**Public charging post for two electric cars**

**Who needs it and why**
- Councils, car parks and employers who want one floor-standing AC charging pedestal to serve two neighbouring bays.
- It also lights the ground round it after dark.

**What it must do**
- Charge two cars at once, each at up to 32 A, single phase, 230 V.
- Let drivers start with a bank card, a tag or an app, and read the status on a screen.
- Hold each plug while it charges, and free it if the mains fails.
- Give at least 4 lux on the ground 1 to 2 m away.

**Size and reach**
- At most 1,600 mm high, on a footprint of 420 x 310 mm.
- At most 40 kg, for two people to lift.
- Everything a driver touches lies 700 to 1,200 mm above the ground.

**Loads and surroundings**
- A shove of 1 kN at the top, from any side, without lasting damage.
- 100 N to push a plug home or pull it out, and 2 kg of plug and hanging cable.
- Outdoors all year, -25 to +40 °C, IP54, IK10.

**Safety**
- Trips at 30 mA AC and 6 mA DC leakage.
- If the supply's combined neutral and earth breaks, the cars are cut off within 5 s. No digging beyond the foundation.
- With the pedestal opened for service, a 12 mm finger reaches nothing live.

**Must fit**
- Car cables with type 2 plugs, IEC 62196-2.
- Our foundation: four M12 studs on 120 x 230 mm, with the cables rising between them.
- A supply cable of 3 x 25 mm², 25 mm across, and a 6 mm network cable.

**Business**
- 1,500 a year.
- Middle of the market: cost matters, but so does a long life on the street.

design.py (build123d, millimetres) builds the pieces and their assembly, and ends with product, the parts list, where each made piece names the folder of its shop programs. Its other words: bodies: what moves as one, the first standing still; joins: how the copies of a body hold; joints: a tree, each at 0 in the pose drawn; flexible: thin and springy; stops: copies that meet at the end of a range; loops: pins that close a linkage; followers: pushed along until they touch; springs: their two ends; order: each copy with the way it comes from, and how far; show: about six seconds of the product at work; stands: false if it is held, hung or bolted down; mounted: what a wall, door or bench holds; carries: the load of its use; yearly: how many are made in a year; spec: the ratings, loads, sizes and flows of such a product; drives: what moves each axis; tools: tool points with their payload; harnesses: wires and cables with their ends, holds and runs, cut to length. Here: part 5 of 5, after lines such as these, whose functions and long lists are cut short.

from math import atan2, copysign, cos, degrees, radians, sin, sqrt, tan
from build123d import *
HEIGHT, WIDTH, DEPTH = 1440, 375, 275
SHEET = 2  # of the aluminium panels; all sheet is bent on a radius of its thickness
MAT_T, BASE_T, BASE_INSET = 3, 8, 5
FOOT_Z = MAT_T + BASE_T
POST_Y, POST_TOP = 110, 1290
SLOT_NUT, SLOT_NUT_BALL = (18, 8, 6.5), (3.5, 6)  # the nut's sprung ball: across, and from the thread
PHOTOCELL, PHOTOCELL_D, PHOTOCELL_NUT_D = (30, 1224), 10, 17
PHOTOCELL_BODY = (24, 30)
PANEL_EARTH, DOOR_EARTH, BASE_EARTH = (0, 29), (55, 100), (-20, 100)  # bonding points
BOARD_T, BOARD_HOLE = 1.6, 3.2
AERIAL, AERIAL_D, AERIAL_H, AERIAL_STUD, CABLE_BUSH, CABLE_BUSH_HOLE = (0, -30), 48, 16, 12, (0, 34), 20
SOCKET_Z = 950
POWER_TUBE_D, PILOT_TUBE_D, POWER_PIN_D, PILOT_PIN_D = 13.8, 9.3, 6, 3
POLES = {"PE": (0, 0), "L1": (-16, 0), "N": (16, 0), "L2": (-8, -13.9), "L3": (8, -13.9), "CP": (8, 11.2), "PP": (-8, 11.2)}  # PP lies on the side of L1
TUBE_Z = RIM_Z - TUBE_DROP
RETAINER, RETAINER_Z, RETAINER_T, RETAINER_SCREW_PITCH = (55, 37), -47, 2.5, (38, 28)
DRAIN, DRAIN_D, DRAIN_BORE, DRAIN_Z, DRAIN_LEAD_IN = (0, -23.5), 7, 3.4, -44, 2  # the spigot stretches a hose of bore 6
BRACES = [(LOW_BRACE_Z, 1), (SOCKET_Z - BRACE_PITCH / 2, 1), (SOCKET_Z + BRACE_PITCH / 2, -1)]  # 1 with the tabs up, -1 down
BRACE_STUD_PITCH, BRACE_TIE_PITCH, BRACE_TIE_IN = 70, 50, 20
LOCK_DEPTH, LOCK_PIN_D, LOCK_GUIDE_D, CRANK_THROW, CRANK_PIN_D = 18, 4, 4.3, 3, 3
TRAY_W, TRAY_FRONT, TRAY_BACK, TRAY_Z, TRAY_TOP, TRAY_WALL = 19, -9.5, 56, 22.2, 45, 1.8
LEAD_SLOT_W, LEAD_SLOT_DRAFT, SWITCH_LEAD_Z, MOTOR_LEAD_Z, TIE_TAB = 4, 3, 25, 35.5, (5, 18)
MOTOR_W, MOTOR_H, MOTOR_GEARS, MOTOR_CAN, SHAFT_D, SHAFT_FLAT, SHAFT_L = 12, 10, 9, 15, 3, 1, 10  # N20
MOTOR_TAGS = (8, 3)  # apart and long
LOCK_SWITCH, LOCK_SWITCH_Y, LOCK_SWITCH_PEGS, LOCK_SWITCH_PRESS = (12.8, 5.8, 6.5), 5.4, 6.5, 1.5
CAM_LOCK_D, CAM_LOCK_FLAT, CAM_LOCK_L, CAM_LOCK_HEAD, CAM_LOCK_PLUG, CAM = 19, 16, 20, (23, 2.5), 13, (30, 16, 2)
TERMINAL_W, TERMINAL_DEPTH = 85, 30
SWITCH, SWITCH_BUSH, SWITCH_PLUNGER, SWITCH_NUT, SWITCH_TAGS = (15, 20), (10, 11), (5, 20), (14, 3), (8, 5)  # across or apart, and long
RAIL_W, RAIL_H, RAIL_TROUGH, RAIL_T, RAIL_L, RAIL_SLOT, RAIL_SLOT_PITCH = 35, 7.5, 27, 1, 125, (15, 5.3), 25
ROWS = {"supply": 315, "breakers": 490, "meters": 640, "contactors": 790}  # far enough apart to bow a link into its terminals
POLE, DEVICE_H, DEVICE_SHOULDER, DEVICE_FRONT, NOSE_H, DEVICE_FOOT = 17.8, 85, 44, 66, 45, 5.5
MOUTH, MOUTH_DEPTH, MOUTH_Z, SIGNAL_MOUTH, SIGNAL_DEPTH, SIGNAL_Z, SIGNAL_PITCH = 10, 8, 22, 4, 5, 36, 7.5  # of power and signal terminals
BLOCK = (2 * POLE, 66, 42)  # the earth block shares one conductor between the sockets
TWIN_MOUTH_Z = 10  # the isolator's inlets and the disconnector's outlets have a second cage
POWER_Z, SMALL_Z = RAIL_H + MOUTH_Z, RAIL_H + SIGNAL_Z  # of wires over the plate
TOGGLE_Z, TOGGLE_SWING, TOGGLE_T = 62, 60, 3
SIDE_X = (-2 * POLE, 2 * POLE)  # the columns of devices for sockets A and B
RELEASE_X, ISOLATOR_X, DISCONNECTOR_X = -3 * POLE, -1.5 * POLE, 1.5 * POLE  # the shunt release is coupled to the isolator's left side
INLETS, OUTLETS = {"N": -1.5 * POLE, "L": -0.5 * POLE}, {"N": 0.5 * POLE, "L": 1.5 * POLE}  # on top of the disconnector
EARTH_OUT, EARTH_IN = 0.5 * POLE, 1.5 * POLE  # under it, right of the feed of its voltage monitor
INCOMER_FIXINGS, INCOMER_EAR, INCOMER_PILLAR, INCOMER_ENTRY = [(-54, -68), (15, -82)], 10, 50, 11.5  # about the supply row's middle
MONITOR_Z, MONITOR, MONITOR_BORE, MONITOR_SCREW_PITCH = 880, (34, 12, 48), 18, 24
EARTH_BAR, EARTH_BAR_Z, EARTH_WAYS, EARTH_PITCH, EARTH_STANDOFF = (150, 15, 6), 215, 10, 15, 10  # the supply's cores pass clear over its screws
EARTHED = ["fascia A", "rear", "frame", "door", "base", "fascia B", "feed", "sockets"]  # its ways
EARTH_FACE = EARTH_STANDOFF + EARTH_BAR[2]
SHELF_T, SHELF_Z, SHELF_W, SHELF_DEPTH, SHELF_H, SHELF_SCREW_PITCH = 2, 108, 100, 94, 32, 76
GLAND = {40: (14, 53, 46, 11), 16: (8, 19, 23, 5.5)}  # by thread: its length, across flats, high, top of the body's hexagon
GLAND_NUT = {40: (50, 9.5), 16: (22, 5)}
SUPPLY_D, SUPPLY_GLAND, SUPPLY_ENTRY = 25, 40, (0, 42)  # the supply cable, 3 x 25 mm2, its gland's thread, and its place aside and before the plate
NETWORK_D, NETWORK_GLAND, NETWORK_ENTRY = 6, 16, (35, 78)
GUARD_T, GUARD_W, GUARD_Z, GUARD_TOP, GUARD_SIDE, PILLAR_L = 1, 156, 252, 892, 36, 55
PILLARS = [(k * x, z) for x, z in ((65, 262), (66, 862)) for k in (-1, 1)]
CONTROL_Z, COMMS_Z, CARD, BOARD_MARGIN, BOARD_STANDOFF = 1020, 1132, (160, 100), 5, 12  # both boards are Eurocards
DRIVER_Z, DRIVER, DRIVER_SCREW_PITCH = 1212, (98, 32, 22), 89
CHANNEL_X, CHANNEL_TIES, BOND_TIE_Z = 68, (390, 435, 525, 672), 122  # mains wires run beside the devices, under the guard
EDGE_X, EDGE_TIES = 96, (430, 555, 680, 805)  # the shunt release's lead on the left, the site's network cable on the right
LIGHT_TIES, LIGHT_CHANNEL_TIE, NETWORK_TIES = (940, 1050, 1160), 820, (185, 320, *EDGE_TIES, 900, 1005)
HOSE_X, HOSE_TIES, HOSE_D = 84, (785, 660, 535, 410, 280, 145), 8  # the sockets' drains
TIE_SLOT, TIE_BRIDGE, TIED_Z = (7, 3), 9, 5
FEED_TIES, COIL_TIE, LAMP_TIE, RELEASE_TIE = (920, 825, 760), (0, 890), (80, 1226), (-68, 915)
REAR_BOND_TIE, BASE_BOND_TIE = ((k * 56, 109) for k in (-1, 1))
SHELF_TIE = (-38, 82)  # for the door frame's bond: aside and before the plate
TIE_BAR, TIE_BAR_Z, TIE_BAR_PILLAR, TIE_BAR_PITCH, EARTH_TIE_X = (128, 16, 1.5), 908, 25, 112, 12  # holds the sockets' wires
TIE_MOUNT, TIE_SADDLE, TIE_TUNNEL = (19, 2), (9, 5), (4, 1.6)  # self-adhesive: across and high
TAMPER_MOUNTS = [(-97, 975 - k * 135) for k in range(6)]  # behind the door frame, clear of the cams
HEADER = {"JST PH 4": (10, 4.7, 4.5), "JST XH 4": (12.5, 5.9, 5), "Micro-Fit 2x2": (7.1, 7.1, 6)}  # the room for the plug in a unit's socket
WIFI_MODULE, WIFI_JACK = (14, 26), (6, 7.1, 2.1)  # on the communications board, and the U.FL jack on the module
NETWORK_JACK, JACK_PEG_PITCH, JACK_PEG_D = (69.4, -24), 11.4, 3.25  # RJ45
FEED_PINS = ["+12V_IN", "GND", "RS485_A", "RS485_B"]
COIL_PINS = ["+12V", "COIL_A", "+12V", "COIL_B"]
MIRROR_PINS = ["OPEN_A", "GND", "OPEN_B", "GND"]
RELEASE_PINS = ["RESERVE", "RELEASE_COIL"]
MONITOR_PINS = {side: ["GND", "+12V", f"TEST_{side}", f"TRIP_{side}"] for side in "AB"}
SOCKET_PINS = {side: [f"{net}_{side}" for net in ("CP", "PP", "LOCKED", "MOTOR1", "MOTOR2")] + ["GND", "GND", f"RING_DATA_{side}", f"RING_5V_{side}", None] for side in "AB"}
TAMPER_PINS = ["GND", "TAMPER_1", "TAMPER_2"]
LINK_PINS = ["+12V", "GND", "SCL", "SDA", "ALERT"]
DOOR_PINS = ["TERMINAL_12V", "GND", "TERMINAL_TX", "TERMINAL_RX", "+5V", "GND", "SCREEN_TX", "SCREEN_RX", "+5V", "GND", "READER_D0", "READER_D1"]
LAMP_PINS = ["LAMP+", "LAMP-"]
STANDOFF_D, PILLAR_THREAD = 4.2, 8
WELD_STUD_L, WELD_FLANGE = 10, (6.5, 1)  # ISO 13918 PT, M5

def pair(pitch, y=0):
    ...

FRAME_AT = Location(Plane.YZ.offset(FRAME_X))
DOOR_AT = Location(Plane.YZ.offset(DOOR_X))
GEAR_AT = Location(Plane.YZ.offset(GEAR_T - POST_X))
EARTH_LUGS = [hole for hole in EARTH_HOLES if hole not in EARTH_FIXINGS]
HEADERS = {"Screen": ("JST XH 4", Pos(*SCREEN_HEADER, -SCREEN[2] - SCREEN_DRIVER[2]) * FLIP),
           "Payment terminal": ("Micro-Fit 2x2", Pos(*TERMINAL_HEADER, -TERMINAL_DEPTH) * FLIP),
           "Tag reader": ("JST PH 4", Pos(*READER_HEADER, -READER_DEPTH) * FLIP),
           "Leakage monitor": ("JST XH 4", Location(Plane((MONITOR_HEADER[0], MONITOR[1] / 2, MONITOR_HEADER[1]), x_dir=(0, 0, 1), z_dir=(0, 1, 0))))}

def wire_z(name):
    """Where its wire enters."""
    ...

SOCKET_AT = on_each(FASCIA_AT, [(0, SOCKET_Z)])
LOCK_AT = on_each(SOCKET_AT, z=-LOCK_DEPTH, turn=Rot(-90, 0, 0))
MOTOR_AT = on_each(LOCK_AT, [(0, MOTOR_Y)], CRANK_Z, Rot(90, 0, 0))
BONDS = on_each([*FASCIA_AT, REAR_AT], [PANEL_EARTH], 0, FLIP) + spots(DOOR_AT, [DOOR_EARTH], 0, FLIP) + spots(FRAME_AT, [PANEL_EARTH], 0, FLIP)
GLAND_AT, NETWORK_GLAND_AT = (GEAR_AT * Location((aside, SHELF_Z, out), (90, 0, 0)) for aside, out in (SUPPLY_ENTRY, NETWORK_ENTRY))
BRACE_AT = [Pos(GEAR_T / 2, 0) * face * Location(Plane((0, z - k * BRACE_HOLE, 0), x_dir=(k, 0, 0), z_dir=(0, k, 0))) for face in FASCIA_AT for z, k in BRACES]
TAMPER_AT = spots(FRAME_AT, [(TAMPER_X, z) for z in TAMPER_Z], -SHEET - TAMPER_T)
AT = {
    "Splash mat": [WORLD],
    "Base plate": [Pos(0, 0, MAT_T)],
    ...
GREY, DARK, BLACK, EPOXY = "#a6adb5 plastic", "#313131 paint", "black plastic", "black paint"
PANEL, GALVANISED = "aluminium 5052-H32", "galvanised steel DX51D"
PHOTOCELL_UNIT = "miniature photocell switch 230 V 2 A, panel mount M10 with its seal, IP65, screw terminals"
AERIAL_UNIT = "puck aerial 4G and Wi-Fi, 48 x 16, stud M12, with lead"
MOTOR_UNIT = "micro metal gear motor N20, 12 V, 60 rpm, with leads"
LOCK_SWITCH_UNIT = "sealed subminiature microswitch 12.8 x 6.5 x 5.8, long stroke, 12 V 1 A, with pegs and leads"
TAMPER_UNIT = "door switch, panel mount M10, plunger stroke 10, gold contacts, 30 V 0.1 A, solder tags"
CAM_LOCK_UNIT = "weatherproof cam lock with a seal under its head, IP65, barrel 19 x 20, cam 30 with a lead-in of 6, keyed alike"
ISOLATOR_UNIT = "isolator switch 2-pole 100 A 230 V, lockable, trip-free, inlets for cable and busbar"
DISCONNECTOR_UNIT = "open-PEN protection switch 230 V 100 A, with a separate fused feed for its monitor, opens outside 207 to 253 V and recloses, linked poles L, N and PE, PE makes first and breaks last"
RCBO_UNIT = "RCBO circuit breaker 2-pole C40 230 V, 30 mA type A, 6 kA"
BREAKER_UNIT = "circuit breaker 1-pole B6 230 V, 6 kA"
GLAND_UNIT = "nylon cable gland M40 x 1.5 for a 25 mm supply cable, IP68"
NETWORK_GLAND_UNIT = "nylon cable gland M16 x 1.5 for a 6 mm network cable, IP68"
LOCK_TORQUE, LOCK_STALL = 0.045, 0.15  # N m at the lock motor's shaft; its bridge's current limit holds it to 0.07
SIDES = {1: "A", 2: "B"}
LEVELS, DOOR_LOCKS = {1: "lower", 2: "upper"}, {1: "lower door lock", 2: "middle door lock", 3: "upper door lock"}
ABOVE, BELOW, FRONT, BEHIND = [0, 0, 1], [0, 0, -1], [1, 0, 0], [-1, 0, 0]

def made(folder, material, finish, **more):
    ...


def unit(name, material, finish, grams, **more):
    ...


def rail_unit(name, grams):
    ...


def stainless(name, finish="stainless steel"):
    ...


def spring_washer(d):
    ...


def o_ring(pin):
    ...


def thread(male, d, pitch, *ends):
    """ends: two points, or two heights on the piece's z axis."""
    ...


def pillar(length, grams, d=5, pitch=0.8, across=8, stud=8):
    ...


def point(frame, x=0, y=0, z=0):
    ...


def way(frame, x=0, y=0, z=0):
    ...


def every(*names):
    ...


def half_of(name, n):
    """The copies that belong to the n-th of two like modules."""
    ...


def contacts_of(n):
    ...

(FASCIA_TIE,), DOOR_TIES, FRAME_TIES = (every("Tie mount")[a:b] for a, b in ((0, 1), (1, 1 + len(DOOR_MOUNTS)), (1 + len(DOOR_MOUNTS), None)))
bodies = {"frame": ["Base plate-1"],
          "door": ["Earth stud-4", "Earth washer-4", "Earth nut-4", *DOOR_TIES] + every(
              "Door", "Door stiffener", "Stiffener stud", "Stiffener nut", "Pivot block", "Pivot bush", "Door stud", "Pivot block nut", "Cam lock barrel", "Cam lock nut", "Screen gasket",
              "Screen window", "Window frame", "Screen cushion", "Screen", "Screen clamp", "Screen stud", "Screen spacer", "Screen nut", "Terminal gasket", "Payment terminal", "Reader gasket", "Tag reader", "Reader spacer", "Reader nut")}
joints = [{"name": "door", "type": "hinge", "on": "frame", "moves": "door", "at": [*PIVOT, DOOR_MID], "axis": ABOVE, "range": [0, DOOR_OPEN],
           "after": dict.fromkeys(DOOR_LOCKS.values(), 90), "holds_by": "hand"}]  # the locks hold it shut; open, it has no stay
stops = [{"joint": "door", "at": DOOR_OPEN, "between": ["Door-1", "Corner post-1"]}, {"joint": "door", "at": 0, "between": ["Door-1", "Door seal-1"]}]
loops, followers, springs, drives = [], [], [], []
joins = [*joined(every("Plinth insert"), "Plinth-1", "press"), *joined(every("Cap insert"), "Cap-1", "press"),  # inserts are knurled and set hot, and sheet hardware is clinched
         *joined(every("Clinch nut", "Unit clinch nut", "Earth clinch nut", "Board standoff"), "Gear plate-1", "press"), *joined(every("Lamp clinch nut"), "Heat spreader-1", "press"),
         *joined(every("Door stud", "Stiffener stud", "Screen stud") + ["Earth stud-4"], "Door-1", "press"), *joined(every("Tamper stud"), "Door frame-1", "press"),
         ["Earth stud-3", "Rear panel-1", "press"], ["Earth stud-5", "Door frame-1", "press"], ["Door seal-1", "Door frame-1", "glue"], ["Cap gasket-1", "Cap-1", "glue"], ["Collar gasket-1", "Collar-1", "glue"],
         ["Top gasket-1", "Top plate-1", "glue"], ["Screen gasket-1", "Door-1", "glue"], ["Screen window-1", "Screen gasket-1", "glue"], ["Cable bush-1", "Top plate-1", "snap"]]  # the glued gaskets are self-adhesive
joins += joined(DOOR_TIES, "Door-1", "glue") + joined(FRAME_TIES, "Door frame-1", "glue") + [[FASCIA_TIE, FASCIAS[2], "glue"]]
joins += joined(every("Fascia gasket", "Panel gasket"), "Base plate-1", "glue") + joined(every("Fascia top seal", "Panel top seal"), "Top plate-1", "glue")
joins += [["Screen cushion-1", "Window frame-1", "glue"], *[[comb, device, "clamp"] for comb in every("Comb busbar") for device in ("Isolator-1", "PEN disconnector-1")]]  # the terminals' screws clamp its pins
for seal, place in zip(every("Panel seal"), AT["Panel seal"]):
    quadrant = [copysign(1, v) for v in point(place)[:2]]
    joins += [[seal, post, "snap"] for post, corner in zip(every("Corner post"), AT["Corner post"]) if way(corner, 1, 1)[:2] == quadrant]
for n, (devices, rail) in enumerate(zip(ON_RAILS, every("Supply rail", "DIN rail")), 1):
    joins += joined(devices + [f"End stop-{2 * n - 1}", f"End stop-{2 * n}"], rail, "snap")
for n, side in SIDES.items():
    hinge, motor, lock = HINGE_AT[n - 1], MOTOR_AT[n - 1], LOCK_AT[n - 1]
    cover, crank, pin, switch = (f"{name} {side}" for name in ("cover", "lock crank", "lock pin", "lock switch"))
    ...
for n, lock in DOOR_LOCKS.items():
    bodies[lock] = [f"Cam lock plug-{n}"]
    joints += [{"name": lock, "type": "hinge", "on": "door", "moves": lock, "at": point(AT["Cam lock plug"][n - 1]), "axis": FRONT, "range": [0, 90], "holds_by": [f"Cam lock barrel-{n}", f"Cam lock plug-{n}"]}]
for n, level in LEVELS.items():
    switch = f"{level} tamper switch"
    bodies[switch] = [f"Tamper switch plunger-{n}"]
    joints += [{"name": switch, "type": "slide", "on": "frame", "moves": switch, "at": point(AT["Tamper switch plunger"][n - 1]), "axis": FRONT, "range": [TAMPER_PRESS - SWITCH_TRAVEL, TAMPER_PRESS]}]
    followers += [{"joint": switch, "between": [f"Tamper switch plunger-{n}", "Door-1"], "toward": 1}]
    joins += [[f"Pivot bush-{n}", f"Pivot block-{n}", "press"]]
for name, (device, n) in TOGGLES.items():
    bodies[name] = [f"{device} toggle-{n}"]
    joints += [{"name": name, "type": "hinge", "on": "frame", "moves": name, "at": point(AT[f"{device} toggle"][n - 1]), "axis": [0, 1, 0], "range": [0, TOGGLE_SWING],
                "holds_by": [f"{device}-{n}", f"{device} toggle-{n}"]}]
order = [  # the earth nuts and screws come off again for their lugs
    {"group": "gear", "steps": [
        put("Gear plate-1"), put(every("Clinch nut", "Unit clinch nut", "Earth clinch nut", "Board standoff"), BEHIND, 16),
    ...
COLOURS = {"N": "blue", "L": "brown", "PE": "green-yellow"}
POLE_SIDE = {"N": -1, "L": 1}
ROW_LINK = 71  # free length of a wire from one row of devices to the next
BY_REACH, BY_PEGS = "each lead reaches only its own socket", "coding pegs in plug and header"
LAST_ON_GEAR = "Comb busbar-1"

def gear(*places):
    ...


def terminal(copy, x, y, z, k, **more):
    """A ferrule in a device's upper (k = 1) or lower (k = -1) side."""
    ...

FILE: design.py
def power_terminal(copy, row, x, k, z=POWER_Z):
    return terminal(copy, x, ROWS[row] + k * (DEVICE_H / 2 - MOUTH_DEPTH), z, k)


def small_terminals(copy, row, k, x=0):
    return terminal(copy, x, ROWS[row] + k * (DEVICE_H / 2 - SIGNAL_DEPTH), SMALL_Z, k, row=[0, 1, 0], pitch=SIGNAL_PITCH)


def outlet(pole, n):
    """The disconnector's cage for the n-th socket."""
    return power_terminal("PEN disconnector-1", "supply", DISCONNECTOR_X + OUTLETS[pole], 1, RAIL_H + (TWIN_MOUTH_Z, MOUTH_Z)[n - 1])


def small_outlet(pole, aside=0):
    return small_terminals("PEN disconnector-1", "supply", 1, DISCONNECTOR_X + OUTLETS[pole] + aside)


def block_way(x, k):
    return terminal("Earth block-1", x, ROWS["contactors"] + k * (BLOCK[1] / 2 - MOUTH_DEPTH), POWER_Z, k)


def earth_way(name, k=-1):
    n = EARTHED.index(name)
    return {"on": f"Earth lug screw-{n + 1}", "by": "ring M6", "at": point(GEAR_AT, *EARTH_LUGS[n], EARTH_FACE), "out": [0, 0, k], "row": FRONT}


def socket_terminal(n, pole):
    copy = f"Earth contact-{n}" if pole == "PE" else half_of("Power contact", n)[pole == "N"]
    frame = SOCKET_AT[n - 1]
    return {"on": copy, "by": "ferrule", "at": point(frame, *POLES["L1" if pole == "L" else pole], RETAINER_Z), "out": way(frame, z=-1)}


def from_bench(harness, n):
    """Its ends on the socket's contacts are made on the bench; all else is connected once the fascia stands in the column."""
    later = {part: {name: place if place.get("on") in contacts_of(n) else {**place, "after": f"@fascia {SIDES[n]}"} for name, place in harness[part].items()} for part in ("ends", "holds")}
    return {**harness, **later, "after": half_of("Retainer screw", n)[-1]}


def tie(x, y):
    return {"tie": "Gear plate-1", "at": point(GEAR_AT, x, y, TIED_Z), "along": ABOVE}


def tied(x, heights):
    """Ties in a line, with the length from each to the next."""
    return [step for y, last in zip(heights, heights[:1] + heights) for step in (abs(y - last) + 1, tie(x, y))][1:]


def single_run(name, start, end, *via, after=LAST_ON_GEAR):
    """A harness from one end to another. via: free lengths, points and ties in turn."""
    holds = {f"tie {n}": step for n, step in enumerate(via) if isinstance(step, dict)}
    run = [f"tie {n}" if isinstance(step, dict) else step for n, step in enumerate(via)]
    return {"name": name, "after": after, "ends": {"a": start, "b": end}, "holds": holds, "runs": [["a", *run, "b"]]}


def link(name, pole, mm2, amps, *route, kind="", **more):
    return {**single_run(name, *route, **more), "wires": [["PE" if pole == "PE" else name, "a.1", "b.1", f"{mm2} mm2 {kind}{COLOURS[pole]}", amps]]}


def on_board(name, ref, n=1, **more):
    return {"board": f"{name} board-{n}", "ref": ref, **more}

def unit_socket(name, n=1):
    plug, place = HEADERS[name]
    mouth = AT[name][n - 1] * place * Pos(0, 0, HEADER[plug][2])
    return {"on": f"{name}-{n}", "by": plug, "at": point(mouth), "out": way(mouth, z=1), "row": way(mouth, x=1)}


def on_mount(copy, along, bundle):
    place = AT["Tie mount"][every("Tie mount").index(copy)]
    return {"tie": copy, "at": point(place, z=TIE_SADDLE[1] + bundle / 2), "along": along}


def in_gland(name, d):
    return {"by": f"{name}-1", "at": point(AT[name][0], z=GLAND[d][2] / 2), "along": ABOVE}


def on_bar(x, bundle):
    return {"tie": "Tie bar-1", "at": point(AT["Tie bar"][0], x, 0, TIE_BAR[2] + bundle / 2), "along": ABOVE}


def cores(plug, nets, end, pins, colours, amps, size="AWG24", first=1):
    """Wires from those pins of a board's plug to pins first, first + 1, ... of another end."""
    return [[nets[pin - 1], f"{plug}.{pin}", f"{end}.{k}", f"{size} {colour}", amps if colour in ("red", "black") else 0.02]
            for k, (pin, colour) in enumerate(zip(pins, colours.split()), first)]


harnesses = [{
    "name": "Supply cable", "after": every("Brace screw")[-1],  # connected on site through the open door, with guard and incomer cover off as they are at this step
    "ends": {"site": {"by": "open", "at": point(GLAND_AT, z=SHELF_Z), "out": ABOVE}, "sheath": {"by": "strip", "at": point(GLAND_AT, z=-GLAND[SUPPLY_GLAND][0] - 8), "along": ABOVE},
             **{pole: power_terminal("Isolator-1", "supply", ISOLATOR_X + k * POLE / 2, -1) for pole, k in POLE_SIDE.items()},
             "PE": power_terminal("PEN disconnector-1", "supply", DISCONNECTOR_X + EARTH_IN, -1)},
    "holds": {"gland": in_gland("Cable gland", SUPPLY_GLAND)},
    "runs": [["site", 85, "gland", 45, "sheath"],  # the earth core has most slack
             *[{"via": ["sheath", *via, pole], "cover": f"{COLOURS[pole]} sleeve"} for pole, *via in (("N", 156), ("L", 150), ("PE", 168, *gear((42, 205, 46))))]],
    "cables": [{"kind": "3x25 cable", "d": SUPPLY_D, "from": "site", "to": "sheath", "cores": [[pole, str(n), str(n), COLOURS[pole], 0 if pole == "PE" else 64] for n, pole in enumerate(COLOURS, 1)]}],
    "wires": [[pole, f"sheath.{n}", f"{pole}.1", f"25 mm2 {COLOURS[pole]}", 0 if pole == "PE" else 64] for n, pole in enumerate(COLOURS, 1)]}]

for n, side in SIDES.items():
    column, out = SIDE_X[n - 1], 2 * n - 3
    for pole, k in POLE_SIDE.items():
        x, name = column + k * POLE / 2, f"{pole} {side}"
        harnesses += [link(f"{name} to RCBO", pole, 10, 32, outlet(pole, n), power_terminal(f"RCBO-{n}", "breakers", x, -1), (136, 98)[n - 1], kind="flex "),
                      link(f"{name} to meter", pole, 10, 32, power_terminal(f"RCBO-{n}", "breakers", x, 1), power_terminal(f"Energy meter-{n}", "meters", x, -1), ROW_LINK, kind="flex "),
                      link(f"{name} to contactor", pole, 10, 32, power_terminal(f"Energy meter-{n}", "meters", x, 1), power_terminal(f"Contactor-{n}", "contactors", x, -1), ROW_LINK, kind="flex ")]
    harnesses += [from_bench({  # both pass the leakage monitor's window
        "name": f"Socket {side} power",
        "ends": {**{f"{pole} out": power_terminal(f"Contactor-{n}", "contactors", column + k * POLE / 2, 1) for pole, k in POLE_SIDE.items()}, **{pole: socket_terminal(n, pole) for pole in POLE_SIDE}},
        "holds": {"bar": on_bar(column, 10.6)},
        "runs": [[f"{pole} out", 82, *gear((column + 3.4 * k, MONITOR_Z, POWER_Z)), "bar", 115 if k == out else 95, pole] for pole, k in POLE_SIDE.items()],
        "wires": [[f"{pole} {side} to socket", f"{pole} out.1", f"{pole}.1", f"10 mm2 {COLOURS[pole]}", 32] for pole in POLE_SIDE]}, n)]
    stud = {"on": f"Earth stud-{n}", "by": "ring M5", "at": point(BONDS[n - 1], z=SHEET), "out": ABOVE, "row": way(BONDS[n - 1], z=1)}
    spigot = {"on": f"Socket body-{n}", "by": "fitting", "at": point(SOCKET_AT[n - 1], *DRAIN, DRAIN_Z), "out": way(SOCKET_AT[n - 1], z=-1)}
    outfall = {"by": "open", "at": point(GEAR_AT, out * HOSE_X, MAT_T, TIED_Z), "out": ABOVE}
    harnesses += [from_bench(link(f"PE {side} to socket", "PE", 10, 0, block_way(out * POLE / 2, 1), socket_terminal(n, "PE"),
                                  91, on_bar(out * EARTH_TIE_X, 6.4), 140, *gear((out * 30, SOCKET_Z - 2, 62))), n),
                  link(f"Fascia {side} bond", "PE", 6, 0, earth_way(f"fascia {side}"), stud, (83, 105)[n - 1], tie(out * CHANNEL_X, BOND_TIE_Z), 148, *gear((out * 80, 90, 24), (out * 130, 66, 62)), after=f"@fascia {side}"),
                  {**single_run(f"Drain {side}", spigot, outfall, 195, *gear((out * 78, SOCKET_Z - 50, 70), (out * 88, HOSE_TIES[0] + 55, 36)), *tied(out * HOSE_X, HOSE_TIES), HOSE_TIES[-1] - MAT_T + 1, after=f"Drain clip-{n}"),
                   "cables": [{"kind": "silicone hose 8x6", "d": HOSE_D, "from": "a", "to": "b"}]}]

harnesses += [
    link("PE to bar", "PE", 16, 0, power_terminal("PEN disconnector-1", "supply", DISCONNECTOR_X + EARTH_OUT, -1), earth_way("feed", 1), 53, kind="flex "),
    link("PE to block", "PE", 10, 0, earth_way("sockets", 1), block_way(0, -1),
         175, *gear((74.5, PILLARS[0][1], 14), (74, ROWS["supply"], 13)), *tied(CHANNEL_X, CHANNEL_TIES), 128, *gear((SIDE_X[1], ROWS["meters"] + 65, 12))),
    link("Frame bond", "PE", 6, 0, earth_way("frame"), {"on": "Earth stud-5", "by": "ring M5", "at": point(BONDS[4], z=SHEET), "out": [0, -1, 0], "row": BEHIND},
         125, {"tie": "Gland shelf-1", "at": point(GEAR_AT, SHELF_TIE[0], SHELF_Z + TIED_Z, SHELF_TIE[1]), "along": FRONT}, 148, *gear((-50, 60, 150)), after="@front"),
    link("Base bond", "PE", 6, 0, earth_way("base"), {"on": "Base earth screw-1", "by": "ring M5", "at": [*BASE_EARTH, FOOT_Z], "out": [0, -1, 0], "row": ABOVE},
         115, tie(*BASE_BOND_TIE), 135, after="@gear"),
    link("Rear bond", "PE", 6, 0, earth_way("rear"), {"on": "Earth stud-3", "by": "ring M5", "at": point(BONDS[2], z=SHEET), "out": [0, -1, 0], "row": FRONT},
         112, tie(*REAR_BOND_TIE), 120, after="@gear"),
    link("Door bond", "PE", 6, 0, earth_way("door"), {"on": "Earth stud-4", "by": "ring M5", "at": point(BONDS[3], z=SHEET), "out": ABOVE, "row": BEHIND},
         301, *gear((18, 160, 45), (45, 165, 150)), kind="flex ", after="@front"),
    {"name": "Auxiliary mains", "after": LAST_ON_GEAR,
     "ends": {"N": small_outlet("N"), "control": power_terminal("Breaker-1", "breakers", -POLE / 2, 1), "light": power_terminal("Breaker-2", "breakers", POLE / 2, 1),
              "supply": small_terminals("Power supply-1", "meters", -1),
              "driver": {"on": "LED driver-1", "by": "screw", "at": point(GEAR_AT, 9 - DRIVER[0] / 2, DRIVER_Z, 14), "out": [0, -1, 0], "row": ABOVE, "pitch": 5},
              "cell": {"on": "Photocell-1", "by": "screw", "at": point(AT["Photocell"][0], z=-SHEET - PHOTOCELL_BODY[1]), "out": [0, 1, 0], "row": FRONT, "pitch": 5, "after": "@fascia A"}},
     "holds": {**{f"t{n}": tie(-CHANNEL_X, y) for n, y in enumerate((*CHANNEL_TIES[1:], LIGHT_CHANNEL_TIE), 1)}, **{f"u{n}": tie(-EDGE_X, y) for n, y in enumerate(LIGHT_TIES, 1)}},
     "runs": [["N", 160, *gear((10, 384, 44), (-45, 396, 30)), "t1", 91, "t2", 148, "t3", 149, "t4", 128, *gear((-80, 862, 6)), "u1", 111, "u2", 111, "u3", 150, *gear((-88, 1208, 50)), "cell"], ["cell", 140, *gear((-76, 1226, 60)), "driver"],
              ["t2", 110, *gear((-64, 548, 8), (-40, 558, 14)), "control"], ["t2", 135, *gear((-64, 556, 8), (-36, 570, 8), (-4, 566, 18)), "light"],
              ["t2", 128, *gear((-64, 552, 20), (-44, 570, 42)), "supply"]],
     "wires": [["L control", "control.1", "supply.2", "1.5 mm2 brown", 0.2], ["N isolated", "N.1", "supply.1", "1.5 mm2 blue", 0.2],
               ["L light", "light.1", "cell.1", "1.5 mm2 brown", 0.1], ["L dusk", "cell.2", "driver.2", "1.5 mm2 brown", 0.1],
               ["N isolated", "N.2", "cell.3", "1.5 mm2 blue", 0.1], ["N isolated", "cell.3", "driver.1", "1.5 mm2 blue", 0.1]]},
    *[link(f"L to {name} breaker", "L", 2.5, 0.2, small_outlet("L", (n - 1.5) * SIGNAL_PITCH), power_terminal(f"Breaker-{n}", "breakers", (n - 1.5) * POLE, -1), 125 - 5 * n, *gear((8 + 13 * n, 402, 42)))
      for n, name in ((1, "control"), (2, "light"))],
]

harnesses += [
    {"name": "Control feed", "after": LAST_ON_GEAR,
     "ends": {"board": on_board("Control", "J1", keyed=BY_REACH), "supply": small_terminals("Power supply-1", "meters", 1),
              **{side: small_terminals(f"Energy meter-{n}", "meters", 1, SIDE_X[n - 1]) for n, side in SIDES.items()}},
     "holds": {f"t{n}": tie(CHANNEL_X, y) for n, y in enumerate(FEED_TIES, 1)},
     "runs": [["board", 45, "t1", 100, *gear((76, 862, 6)), "t2", 66, "t3", 140, *gear((66, 734, 16), (54, 720, 42)), "supply"], ["t3", 110, *gear((66, 724, 18), (56, 706, 40)), "B"],
              {"via": ["B", 90, *gear((0, 696, 50)), "A"], "cover": "twisted"}],
     "wires": [*cores("board", FEED_PINS, "supply", (1, 2), "red black", 2, "0.75 mm2"), *cores("board", FEED_PINS, "B", (3, 4), "white violet", 0, "0.5 mm2"),
               *cores("B", FEED_PINS[2:], "A", (1, 2), "white violet", 0, "0.5 mm2")]},
    {"name": "Coils", "after": LAST_ON_GEAR,
     "ends": {"board": on_board("Control", "J2", keyed=BY_PEGS), "mirror": on_board("Control", "J9", keyed=BY_PEGS),
              **{side: small_terminals(f"Contactor-{n}", "contactors", 1, SIDE_X[n - 1]) for n, side in SIDES.items()}},
     "holds": {"tie": tie(*COIL_TIE)},
     "runs": [["board", 78, "tie"], ["mirror", 76, "tie"], *[["tie", 98, *gear((k * 17, 866, 14), (k * 18, 858, 38)), side] for side, k in zip("AB", (-1, 1))]],
     "wires": [wire for n, side in SIDES.items() for wire in cores("board", COIL_PINS, side, (2 * n - 1, 2 * n), "red black", 0.4, "0.5 mm2")]
     + [wire for n, side in SIDES.items() for wire in cores("mirror", MIRROR_PINS, side, (2 * n - 1, 2 * n), "grey white", 0, "0.5 mm2", first=3)]},
    {**single_run("Shunt release", on_board("Control", "J10"), small_terminals("Shunt release-1", "supply", 1, RELEASE_X),
                  52, tie(*RELEASE_TIE), 120, *gear((-84, 880, 16)), *tied(-EDGE_X, EDGE_TIES[::-1]), 105, *gear((-82, 398, 15), (-62, 386, 30))),
     "wires": cores("a", RELEASE_PINS, "b", (1, 2), "red black", 0.04, "0.75 mm2")},
    {**single_run("Network cable", {"by": "open", "at": point(NETWORK_GLAND_AT, z=SHELF_Z), "out": ABOVE},
                  {"on": "Communications board-1", "by": "RJ45", "at": point(AT["Communications board"][0], CARD[0] / 2, NETWORK_JACK[1], BOARD_T + 4), "out": [0, 1, 0], "row": ABOVE, "fitted_in_place": True},
                  97, in_gland("Network gland", NETWORK_GLAND), 145, *tied(EDGE_X, NETWORK_TIES), 145, *gear((104, 1040, 12), (128, 1082, 18)), after="Splash mat-1"),
     "cables": [{"kind": "Cat6", "d": NETWORK_D, "from": "a", "to": "b"}]},
    {**single_run("Board link", on_board("Control", "J8"), on_board("Communications", "J1"), 60),
     "wires": cores("a", LINK_PINS, "b", range(1, 6), "red black yellow white grey", 1, "AWG22")},
    {"name": "Tamper switches", "after": "@front",
     "ends": {"board": on_board("Control", "J7"),
              **{level: {"on": f"Tamper switch-{n}", "by": "solder", "at": point(TAMPER_AT[n - 1], z=-SWITCH[1] - SWITCH_TAGS[1]),
                         "out": BEHIND, "row": ABOVE, "pitch": SWITCH_TAGS[0]} for n, level in LEVELS.items()}},
     "holds": {**{f"b{n}": {"tie": f"Fascia brace-{len(BRACES)}", "at": point(BRACE_AT[len(BRACES) - 1], -x, y, -SHEET - 2), "along": FRONT} for n, (x, y) in enumerate(pair(BRACE_TIE_PITCH, BRACE_TIE_IN))},
               **{f"m{n}": on_mount(copy, ABOVE, 3) for n, copy in enumerate(FRAME_TIES[1:])}},
     "runs": [["board", 135, "b0", BRACE_TIE_PITCH + 1, "b1", 105, "upper"],
              ["b1", 110, "m0", *[step for n in range(1, len(TAMPER_MOUNTS)) for step in (TAMPER_MOUNTS[n - 1][1] - TAMPER_MOUNTS[n][1] + 1, f"m{n}")], 115, "lower"]],
     "wires": [wire for n, level in LEVELS.items() for wire in cores("board", TAMPER_PINS, level, (1, n + 1), "black " + ("grey", "white")[n - 1], 0.02)]},
    {"name": "Door loom", "after": "@front",
     "ends": {"board": on_board("Communications", "J2"), "terminal": unit_socket("Payment terminal"), "screen": unit_socket("Screen"), "reader": unit_socket("Tag reader")},
     "holds": {"fascia": on_mount(FASCIA_TIE, FRONT, 7), "frame": on_mount(FRAME_TIES[0], ABOVE, 7), "door": on_mount(DOOR_TIES[0], ABOVE, 7), "lower": on_mount(DOOR_TIES[1], ABOVE, 3.5),
               "back": {"by": "tape", "on": "Payment terminal-1", "at": point(AT["Payment terminal"][0], 28, 30, -TERMINAL_DEPTH - 1.8), "along": ABOVE}},
     "runs": [{"via": ["board", 140, "fascia", 110, "frame", 208, point(FRAME_AT, 70, 1110, -35), "door"], "cover": "braid"},
              ["door", 57, "lower", 95, "reader"], ["door", 105, point(DOOR_AT, 50, 985, -45), "terminal"], ["door", 125, point(DOOR_AT, 60, 1000, -30), point(DOOR_AT, 42, 1025, -42), "back", 105, "screen"]],
     "wires": [wire for n, (end, amps) in enumerate((("terminal", 0.5), ("screen", 0.4), ("reader", 0.1)))
               for wire in cores("board", DOOR_PINS, end, range(4 * n + 1, 4 * n + 5), "red black yellow white", amps, "AWG24 flex")]},
    {"name": "Aerial leads", "after": "@top",
     "ends": {"aerial": {"on": "Aerial-1", "by": "lead", "at": point(AT["Aerial"][0], z=-AERIAL_STUD), "out": BELOW}, "4G": on_board("Communications", "J4", exit=[0, 1, 0]),
              "Wi-Fi": {"on": "Communications board-1", "by": "U.FL", "at": point(AT["Communications board"][0] * Pos(*WIFI_MODULE, BOARD_T), *WIFI_JACK), "out": FRONT, "row": [0, 1, 0], "exit": ABOVE}},
     "holds": {"tape": {"by": "tape", "on": "LED driver-1", "at": point(GEAR_AT, -22, DRIVER_Z + 8, DRIVER[2] + 1.3), "along": ABOVE}},
     "runs": [["aerial", 90, "tape", 70, "4G"], ["tape", 80, "Wi-Fi"]],
     "cables": [{"kind": "coax 1.13", "d": 1.13, "from": "aerial", "to": end} for end in ("4G", "Wi-Fi")]},
]

lamp_plug = {"by": "JST SM 2", "at": [-30, CABLE_BUSH[1], POST_TOP - 25], "row": [0, 1, 0]}  # parted to lift off the head
lamp_wires = cores("a", LAMP_PINS, "b", (1, 2), "red black", 0.6)
harnesses += [
    {**single_run("Lamp feed", {"on": "LED driver-1", "by": "screw", "at": point(GEAR_AT, DRIVER[0] / 2 - 9, DRIVER_Z, 14), "out": [0, 1, 0], "row": ABOVE, "pitch": 5},
                  {**lamp_plug, "out": BEHIND, "mates": "Lamp lead.b"}, 50, tie(*LAMP_TIE), 85), "wires": lamp_wires},
    {**single_run("Lamp lead", on_board("Lamp", "J1"), {**lamp_plug, "out": FRONT, "mates": "Lamp feed.b", "after": "@head"}, 130, [*CABLE_BUSH, POST_TOP], after="Lamp screw-1"), "wires": lamp_wires},
]

for n, side in SIDES.items():
    socket, lock, pins = SOCKET_AT[n - 1], LOCK_AT[n - 1], SOCKET_PINS[side]
    harnesses += [
        {**single_run(f"Leakage {side}", on_board("Control", f"J{n + 2}", keyed=BY_REACH), unit_socket("Leakage monitor", n), 80),
         "wires": cores("a", MONITOR_PINS[side], "b", range(1, 5), "black red yellow white", 0.02)},
        from_bench({
         "name": f"Socket {side} signals",
         "ends": {"board": on_board("Control", f"J{n + 4}", keyed=BY_REACH, fitted_in_place=True), "ring": on_board("Ring", "J1", n),
                  **{pole: {"on": copy, "by": "solder", "at": point(socket, *POLES[pole], wire_z(pole)), "out": way(socket, z=-1)} for pole, copy in zip(("CP", "PP"), half_of("Pilot contact", n))},
                  "motor": {"on": f"Lock motor-{n}", "by": "lead", "at": point(MOTOR_AT[n - 1], z=-MOTOR_GEARS - MOTOR_CAN - MOTOR_TAGS[1]), "out": way(lock, y=1), "row": way(lock, x=1), "pitch": MOTOR_TAGS[0]},
                  "switch": {"on": f"Lock switch-{n}", "by": "lead", "at": point(AT["Lock switch"][n - 1], LOCK_SWITCH[0] / 2, 0, LOCK_SWITCH[2] / 2), "out": way(lock, x=1), "row": ABOVE, "pitch": 1.5}},
         "holds": {"tab": {"tie": f"Lock lid-{n}", "at": point(lock, 0, TRAY_BACK + TIE_TAB[1] - 5, TRAY_TOP - 2.8), "along": way(lock, y=1)},
                   "fork": {"at": point(lock, 0, TRAY_BACK + 2 * TIE_TAB[1], TRAY_TOP - 6), "along": way(lock, y=1)}},
         "runs": [["board", 110, "fork", 24, "tab", 24, "motor"], ["fork", 64, "CP"], ["fork", 64, "PP"],
                  ["tab", 85, point(lock, 16, TRAY_BACK, 34), point(lock, 18, 18, 28), "switch"], ["tab", 95, point(lock, 24, TRAY_BACK, 42), "ring"]],
         "wires": [*cores("board", pins, "CP", [1], "white", 0, "0.5 mm2"), *cores("board", pins, "PP", [2], "violet", 0, "0.5 mm2"),
                   *cores("board", pins, "switch", (3, 6), "grey black", 0.02), *cores("board", pins, "motor", (4, 5), "red black", 0.1),
                   ["GND", "board.7", "ring.1", "AWG24 black", 0.45], [f"{pins[7]}>DATA", "board.8", "ring.2", "AWG24 yellow", 0.02], [f"{pins[8]}>+5V", "board.9", "ring.3", "AWG24 red", 0.45]]}, n),
    ]

product = {
    "name": "Dual socket EV charging pedestal",
    "yearly": 1500,
    "pieces": {
        "Splash mat": made("splash_mat", "rubber EPDM", "black rubber"),
        "Base plate": made("base_plate", "mild steel S235", "zinc steel"),
        "Base earth screw": stainless("ISO7380 M5x8"),
        "Base earth washer": spring_washer(5),
        "Plinth": made("plinth", "ASA", GREY),
        "Plinth insert": {"bought": "INSERT M4x8"},
        "Plinth screw": stainless("ISO10642 M4x16"),
        "Corner post": made("corner_post", "aluminium 6063-T6", "anodised aluminium"),
        "Post foot screw": stainless("ISO10642 M6x30"),
        "Post top screw": stainless("ISO7380 M6x20"),
        "Photocell fascia": made("photocell_fascia", PANEL, DARK),
        "Fascia": made("fascia", PANEL, DARK),
        "Fascia stud": unit("weld stud M5 x 10, ISO 13918 PT, AlMg3", PANEL, "aluminium", 0.55, threads=[thread(True, 5, 0.8, 2, WELD_STUD_L)]),
        "Fascia brace": made("fascia_brace", PANEL, "aluminium"),
        "Fascia washer": stainless("ISO7089 M5"),
        "Fascia nut": stainless("ISO7040 M5"),
        "Brace screw": stainless("ISO7380 M5x12"),
        "Brace spring washer": spring_washer(5),
        "Brace washer": stainless("ISO7089 M5"),
        "Rear panel": made("rear_panel", PANEL, DARK),
        "Door frame": made("door_frame", PANEL, DARK),
        "Panel seal": made("panel_seal", "foam", "black rubber"),  # all foam is closed-cell EPDM
        "Fascia gasket": made("fascia_gasket", "foam", "black rubber"),
        "Panel gasket": made("panel_gasket", "foam", "black rubber"),
        "Panel spacer": unit("round spacer M5 x 2, bore 5.3, outside 10, aluminium", "aluminium", "aluminium", 0.3),
        "Fascia top seal": unit("self-adhesive EPDM sponge strip 8 x 3, 149 long", "foam", "black rubber", 0.5),
        "Panel top seal": unit("self-adhesive EPDM sponge strip 8 x 3, 217 long", "foam", "black rubber", 0.7),
        "Panel screw": stainless("ISO7380 M5x12"),
        "Panel washer": spring_washer(5),
        "Earth stud": stainless("STUD M5x12"),
        "Earth nut": stainless("ISO4032 M5"),
        "Earth washer": spring_washer(5),
        "Photocell": unit(PHOTOCELL_UNIT, "PC", "white plastic", 22, threads=[thread(True, PHOTOCELL_D, 1, -SHEET, 4.5)]),
        "Photocell nut": unit(PHOTOCELL_UNIT, "PA6", BLACK, 1, threads=[thread(False, PHOTOCELL_D, 1, 0, 4)]),
        "Top plate": made("top_plate", PANEL, "aluminium"),
        "Aerial": unit(AERIAL_UNIT, "ASA", "white plastic", 45, threads=[thread(True, 12, 1, 0, -AERIAL_STUD)]),
        "Aerial nut": unit(AERIAL_UNIT, "brass", "nickel", 5, threads=[thread(False, 12, 1, 0, 4)]),
        "Cable bush": unit("nylon snap bush for a 20 mm hole, 6 mm panel", "PA6", BLACK, 0.9, flexible=True),
        "Top gasket": made("top_gasket", "foam", "grey rubber"),
        "Collar": made("collar", "ASA", GREY),
        "Collar nut": stainless("ISO4035 M5"),
        "Collar gasket": made("collar_gasket", "foam", "grey rubber"),
        "Lens": made("lens", "PC", "clear"),
        "Reflector louvre": made("reflector_louvre", "ASA", "white plastic"),
        "Louvre": made("louvre", "ASA", "white plastic"),
        "Heat spreader": made("heat_spreader", PANEL, "aluminium"),
        "Lamp clinch nut": {"bought": "CLINCH M3"},
        "Lamp board": made("lamp_board", "FR4", "white"),
        "Lamp screw": stainless("ISO7045 M3x6"),
        "Cap gasket": made("cap_gasket", "foam", "grey rubber"),
        "Cap": made("cap", "ASA", GREY),
        "Cap insert": {"bought": "INSERT M5x8"},
        "Tie rod": stainless("ROD M5x130"),
        "Tie rod washer": spring_washer(5),
        "Tie rod nut": stainless("DIN466 M5"),
        "Socket body": made("socket_body", "PA6-GF30 V0", BLACK),
        "Earth contact": made("earth_contact", "brass C360", "silver"),
        "Power contact": made("power_contact", "brass C360", "silver"),
        "Pilot contact": made("pilot_contact", "phosphor bronze", "silver"),
        "Contact spring": unit("round wire snap ring DIN 7993 A8, on a shaft 8, wire 0.8", "stainless spring steel 301", "stainless steel", 0.09, flexible=True),
        "Power contact O-ring": o_ring(POWER_PIN_D),
        "Pilot contact O-ring": o_ring(PILOT_PIN_D),
        "Terminal screw": stainless("ISO4026 M4x5"),
        "Contact retainer": made("contact_retainer", "PA6-GF30 V0", BLACK),
        "Retainer screw": stainless("TAPPING 3.5x13"),
        "Drain clip": unit("spring band hose clip for 9 mm, 6 wide", "stainless spring steel 301", "stainless steel", 1.1),
        "Bezel gasket": made("bezel_gasket", "foam", "black rubber"),
        "Socket bezel": made("socket_bezel", "PC V0", "#1e1e20 plastic"),
        "Light ring": made("light_ring", "PC", "#3fc24d plastic"),
        "Bezel washer": unit("plastic washer M3.5, 3.7 x 8 x 0.5, nylon", "PA6", BLACK, 0.02),
        "Bezel screw": stainless("TAPPING 3.5x16"),
        "Ring standoff": stainless("STANDOFF M3x6"),
        "Ring board": made("ring_board", "FR4", "green"),
        "Ring screw": stainless("ISO7045 M3x6"),
        "Socket cover": made("socket_cover", "PC V0", "#353336 plastic"),
        "Cover seal": made("cover_seal", "rubber EPDM", "black rubber"),
        "Cover magnet": {"bought": "MAGNET 6x4", "finish": EPOXY},  # both are epoxy coated against the rain
        "Bezel magnet": {"bought": "MAGNET 6x2", "finish": EPOXY},
        "Cover spring": made("cover_spring", "stainless spring steel 301", "stainless steel"),
        "Hinge pin": unit("headed clevis pin 4 x 37.5, with a groove for a DIN 6799 clip 3.2", "stainless steel 303", "stainless steel", 3.9),
        "Hinge clip": {"bought": "DIN6799 3.2", "material": "stainless spring steel 301", "finish": "stainless steel", "flexible": True},
        "Lock housing": made("lock_housing", "PA6-GF30 V0", BLACK),
        "Lock housing screw": stainless("TAPPING 3.5x9.5"),
        "Lock lid": made("lock_lid", "PA6-GF30 V0", BLACK),
        "Lock lid screw": stainless("TAPPING 2.9x9.5"),
        "Lock pin": made("lock_pin", "stainless steel 303", "stainless steel"),
        "Lock pin seal": made("lock_pin_seal", "foam", "black rubber"),
        "Lock crank": made("lock_crank", "acetal (POM)", "white plastic"),
        "Lock motor": unit(MOTOR_UNIT, "steel", "zinc steel", 8.5),
        "Lock motor shaft": unit(MOTOR_UNIT, "steel", "steel", 1.5),
        "Lock switch": unit(LOCK_SWITCH_UNIT, "pbt", BLACK, 0.8),
        "Lock switch plunger": unit(LOCK_SWITCH_UNIT, "pbt", "red plastic", 0.02),
        "Door": made("door", PANEL, DARK),
        "Door stiffener": made("door_stiffener", PANEL, "aluminium"),
        "Stiffener stud": stainless("STUD M4x10", DARK),
        "Stiffener nut": stainless("ISO10511 M4"),
        "Door seal": unit("self-adhesive EPDM sponge D-profile 12 x 22, joined to a frame", "foam", "black rubber", 120),
        "Pivot pin": made("pivot_pin", "stainless steel 17-4PH", "stainless steel"),  # from bar that is sold aged, H1150
        "Pivot foot screw": stainless("ISO10642 M6x20"),
        "Pivot top screw": stainless("ISO7380 M6x20"),
        "Pivot washer": spring_washer(6),
        "Pivot block": made("pivot_block", "aluminium 6061-T6", "anodised aluminium"),
        "Pivot bush": unit("flanged plain bush 6 x 8 x 8, flange 12, plastic", "filled pa6 with solid lubricant", "dark grey plastic", 0.35),
        "Door stud": stainless("STUD M4x15", DARK),
        "Pivot block nut": stainless("ISO10511 M4"),
        "Cam lock barrel": unit(CAM_LOCK_UNIT, "zinc die-cast", "chrome", 20.8, threads=[thread(True, CAM_LOCK_D, 1, 0, -CAM_LOCK_L)]),
        "Cam lock plug": unit(CAM_LOCK_UNIT, "zinc die-cast, with a zinc steel cam", "zinc steel", 28.5),
        "Cam lock nut": unit(CAM_LOCK_UNIT, "zinc steel", "zinc steel", 3.2, threads=[thread(False, CAM_LOCK_D, 1, 0, 3)]),
        "Screen gasket": made("screen_gasket", "foam", "black rubber"),
        "Screen window": made("screen_window", "PC", "clear"),
        "Window frame": made("window_frame", GALVANISED, "zinc steel"),
        "Screen cushion": made("screen_cushion", "foam", "black rubber"),
        "Screen": unit("5 inch LCD display 800 x 480 with serial driver, 5 V 2 W", "glass", "#1c2733 plastic", 110),
        "Screen clamp": made("screen_clamp", GALVANISED, "zinc steel"),
        "Screen stud": stainless("STUD M4x30", DARK),
        "Screen spacer": unit("round spacer M4 x 8, bore 4.3, outside 8, aluminium", "aluminium", "aluminium", 0.8),
        "Screen nut": stainless("ISO10511 M4"),
        "Terminal gasket": made("terminal_gasket", "foam", "black rubber"),
        "Payment terminal": unit("contactless payment terminal, panel mount, 12 V 6 W, IP65", "PC", "#4a4a4c plastic", 340),
        "Reader gasket": made("reader_gasket", "foam", "black rubber"),
        "Tag reader": unit("RFID reader 13.56 MHz, panel mount, 5 V 0.5 W, IP65", "PC", BLACK, 60),
        "Reader spacer": unit("round spacer M4 x 2, bore 4.3, outside 7, aluminium", "aluminium", "aluminium", 0.13),
        "Reader nut": stainless("ISO10511 M4"),
        "Tamper bracket": made("tamper_bracket", GALVANISED, "zinc steel"),
        "Tamper stud": stainless("STUD M4x10"),
        "Tamper nut": stainless("ISO10511 M4"),
        "Tamper switch": unit(TAMPER_UNIT, "pbt", BLACK, 6, threads=[thread(True, SWITCH_BUSH[0], 1, 0, SWITCH_BUSH[1])]),
        "Tamper switch plunger": unit(TAMPER_UNIT, "pbt", "red plastic", 0.5),
        "Tamper switch nut": unit(TAMPER_UNIT, "brass", "nickel", 2.3, threads=[thread(False, SWITCH_BUSH[0], 1, 0, SWITCH_NUT[1])]),
        "Gear plate": made("gear_plate", GALVANISED, "zinc steel"),
        "Gear plate screw": stainless("ISO7380 M5x10"),
        "Gear plate washer": spring_washer(5),
        "Slot nut": unit("slide-in slot nut M5 with a sprung ball, 18 x 8 x 6.5", "stainless steel 316", "stainless steel", 6.3, threads=[thread(False, 5, 0.8, 0, SLOT_NUT[2])]),
        "Clinch nut": {"bought": "CLINCH M5"},
        "Unit clinch nut": {"bought": "CLINCH M3"},
        "Earth clinch nut": {"bought": "CLINCH M6"},
        "Supply rail": unit("DIN rail EN 60715 35 x 7.5, slotted, 140 long", GALVANISED, "zinc steel", 47),
        "DIN rail": unit("DIN rail EN 60715 35 x 7.5, slotted, 125 long", GALVANISED, "zinc steel", 42),
        "Rail screw": stainless("ISO7380 M5x8"),
        "Rail washer": spring_washer(5),
        "End stop": unit("clip-on end stop for a 35 mm rail", "PA6", "grey plastic", 7),
        "Isolator": rail_unit(ISOLATOR_UNIT, 170),
        "Isolator toggle": unit(ISOLATOR_UNIT, "PA6", "red plastic", 3),
        "Shunt release": rail_unit("shunt trip release 12 V DC, coil 5 ohms, for the isolator", 85),
        "PEN disconnector": rail_unit(DISCONNECTOR_UNIT, 420),
        "Comb busbar": unit("insulated comb busbar 2-pole 100 A 230 V, 4 pins at 17.8, with end caps", "copper bars in PVC", "light grey plastic", 35),
        "Incomer box": made("incomer_box", "PC-ABS V0", "grey plastic"),
        "Incomer pillar": pillar(INCOMER_PILLAR, 10, d=3, pitch=0.5, across=5.5, stud=6),
        "Incomer cover": made("incomer_cover", "PC-ABS V0", "grey plastic"),
        "Incomer screw": stainless("ISO7045 M3x8"),
        "RCBO": rail_unit(RCBO_UNIT, 200),
        "RCBO toggle": unit(RCBO_UNIT, "PA6", "blue plastic", 3),
        "Breaker": rail_unit(BREAKER_UNIT, 95),
        "Breaker toggle": unit(BREAKER_UNIT, "PA6", BLACK, 1.2),
        "Energy meter": rail_unit("energy meter 1-phase 230 V 100 A, MID, RS485", 150),
        "Power supply": rail_unit("rail power supply 230 V to 12 V 2.5 A 30 W", 120),
        "Contactor": rail_unit("modular contactor 2-pole 40 A 230 V, normally open, with mirror contact, coil 12 V DC", 220),
        "Earth block": unit("rail distribution terminal block 1-pole 125 A, one brass body with three ways of 16 mm2", "PA6-GF30 V0", "green plastic", 110),
        "Leakage monitor": unit("residual current monitor 6 mA DC, IEC 62955, window 18, 12 V", "PBT-GF30 V0", BLACK, 35),
        "LED driver": unit("constant voltage LED driver 12 V, 12 W, 98 x 32 x 22", "white plastic, potted", "white plastic", 90),
        "Unit screw": stainless("ISO7045 M3x8"),
        "Board standoff": {"bought": "STANDOFF M3x12"},
        "Control board": made("control_board", "FR4", "green"),
        "Communications board": made("communications_board", "FR4", "green"),
        "Board screw": stainless("ISO7045 M3x6"),
        "Earth pillar": unit("earthing pillar M6 x 10 with stud, hexagon 10, nickel-plated brass", "brass", "nickel", 8, threads=[thread(True, 6, 1, 0, -10), thread(False, 6, 1, EARTH_STANDOFF, EARTH_STANDOFF - PILLAR_THREAD)]),
        "Earth bar": made("earth_bar", "copper ETP", "tin"),
        "Earth bar screw": stainless("ISO7380 M6x14"),
        "Earth lug screw": stainless("ISO7380 M6x12"),
        "Earth bar washer": spring_washer(6),
        "Gland shelf": made("gland_shelf", GALVANISED, "zinc steel"),
        "Shelf screw": stainless("ISO7380 M5x8"),
        "Shelf washer": spring_washer(5),
        "Cable gland": unit(GLAND_UNIT, "pa6", "light grey", 80, threads=[thread(True, SUPPLY_GLAND, 1.5, 0, -GLAND[SUPPLY_GLAND][0])]),
        "Gland locknut": unit(GLAND_UNIT, "pa6", "light grey", 10.4, threads=[thread(False, SUPPLY_GLAND, 1.5, 0, GLAND_NUT[SUPPLY_GLAND][1])]),
        "Network gland": unit(NETWORK_GLAND_UNIT, "pa6", "light grey", 6.4, threads=[thread(True, NETWORK_GLAND, 1.5, 0, -GLAND[NETWORK_GLAND][0])]),
        "Network gland locknut": unit(NETWORK_GLAND_UNIT, "pa6", "light grey", 1.3, threads=[thread(False, NETWORK_GLAND, 1.5, 0, GLAND_NUT[NETWORK_GLAND][1])]),
        "Tie bar pillar": pillar(TIE_BAR_PILLAR, 11),
        "Tie bar": made("tie_bar", GALVANISED, "zinc steel"),
        "Tie bar screw": stainless("ISO7380 M5x8"),
        "Guard pillar": pillar(PILLAR_L, 24),
        "Guard": made("guard", GALVANISED, "zinc steel"),
        "Guard screw": stainless("ISO7380 M5x8"),
        "Tie mount": unit("self-adhesive cable tie mount 19 x 19, four-way", "PA6", BLACK, 1),
    },
    "bodies": bodies,

    "joins": joins,
    "joints": joints,
    "stops": stops,
    "loops": loops,
    "followers": followers,
    "springs": springs,
    "drives": drives,
    "tools": [{"on": f"Socket body-{n}", "at": point(SOCKET_AT[n - 1], z=TUBE_Z), "payload_kg": 2} for n in SIDES],  # a plug and the cable that hangs from it
    "carries": [{"on": [f"Socket body-{n}"], "newtons": 100, "way": way(SOCKET_AT[n - 1], z=k)} for n in SIDES for k in (-1, 1)],  # a plug is pushed home, and pulled out
    "stands": False,
    "mounted": ["Base plate-1", "Splash mat-1"],
    "order": order,
    "harnesses": harnesses,
    "show": [
        {"move": {"cover A": 110, "cover B": 110}, "seconds": 0.9},
        {"move": {"lock crank A": 180, "lock crank B": 180}, "seconds": 0.5},
        {"light": True, "seconds": 0.8},
        {"move": {"lock crank A": 0, "lock crank B": 0}, "seconds": 0.5},
        {"move": {"cover A": 0, "cover B": 0}, "seconds": 0.5},
        {"move": dict.fromkeys(DOOR_LOCKS.values(), 90), "seconds": 0.4},
        {"move": {"door": 100}, "seconds": 1.1},
        {"move": {"isolator": TOGGLE_SWING}, "seconds": 0.3},
        {"move": {"isolator": 0}, "seconds": 0.3},
        {"move": {"door": 0}, "seconds": 0.9},
        {"move": dict.fromkeys(DOOR_LOCKS.values(), 0), "seconds": 0.3},
    ],
    "spec": {
        "size": [DEPTH, WIDTH, HEIGHT], "grams": 28400,
        "volts": 230, "amps": 64, "hz": 50, "watts": 14800, "ka": 6, "bil_kv": 4, "watts_lost": 65, "cooling": "AN", "ip": "IP54", "use": "outdoor", "celsius": [-25, 40],
        "work": [{"drive": f"lock crank {side}", "by": "motor", "out": f"lock pin {side}", "travel": 2 * CRANK_THROW, "newtons": 10, "rated": 1000 * LOCK_TORQUE} for side in SIDES.values()],
        "swap": {"pull": ABOVE, "grip": "Corner post-1", "release": "door", "live": False, "tools": True},  # it lifts off its studs, whose nuts lie behind the door
        "mates": [*[[f"Socket body-{n}", "type 2 female", point(SOCKET_AT[n - 1], z=TUBE_Z), way(SOCKET_AT[n - 1], z=1)] for n in SIDES],
                  ["Supply rail-1", "DIN rail"], ["DIN rail-1", "DIN rail"], ["RCBO-1", "DIN foot"], ["Contactor-1", "DIN foot"], ["Gland shelf-1", "gland hole M40"], ["Gland shelf-1", "gland hole M16"]],
    },
}
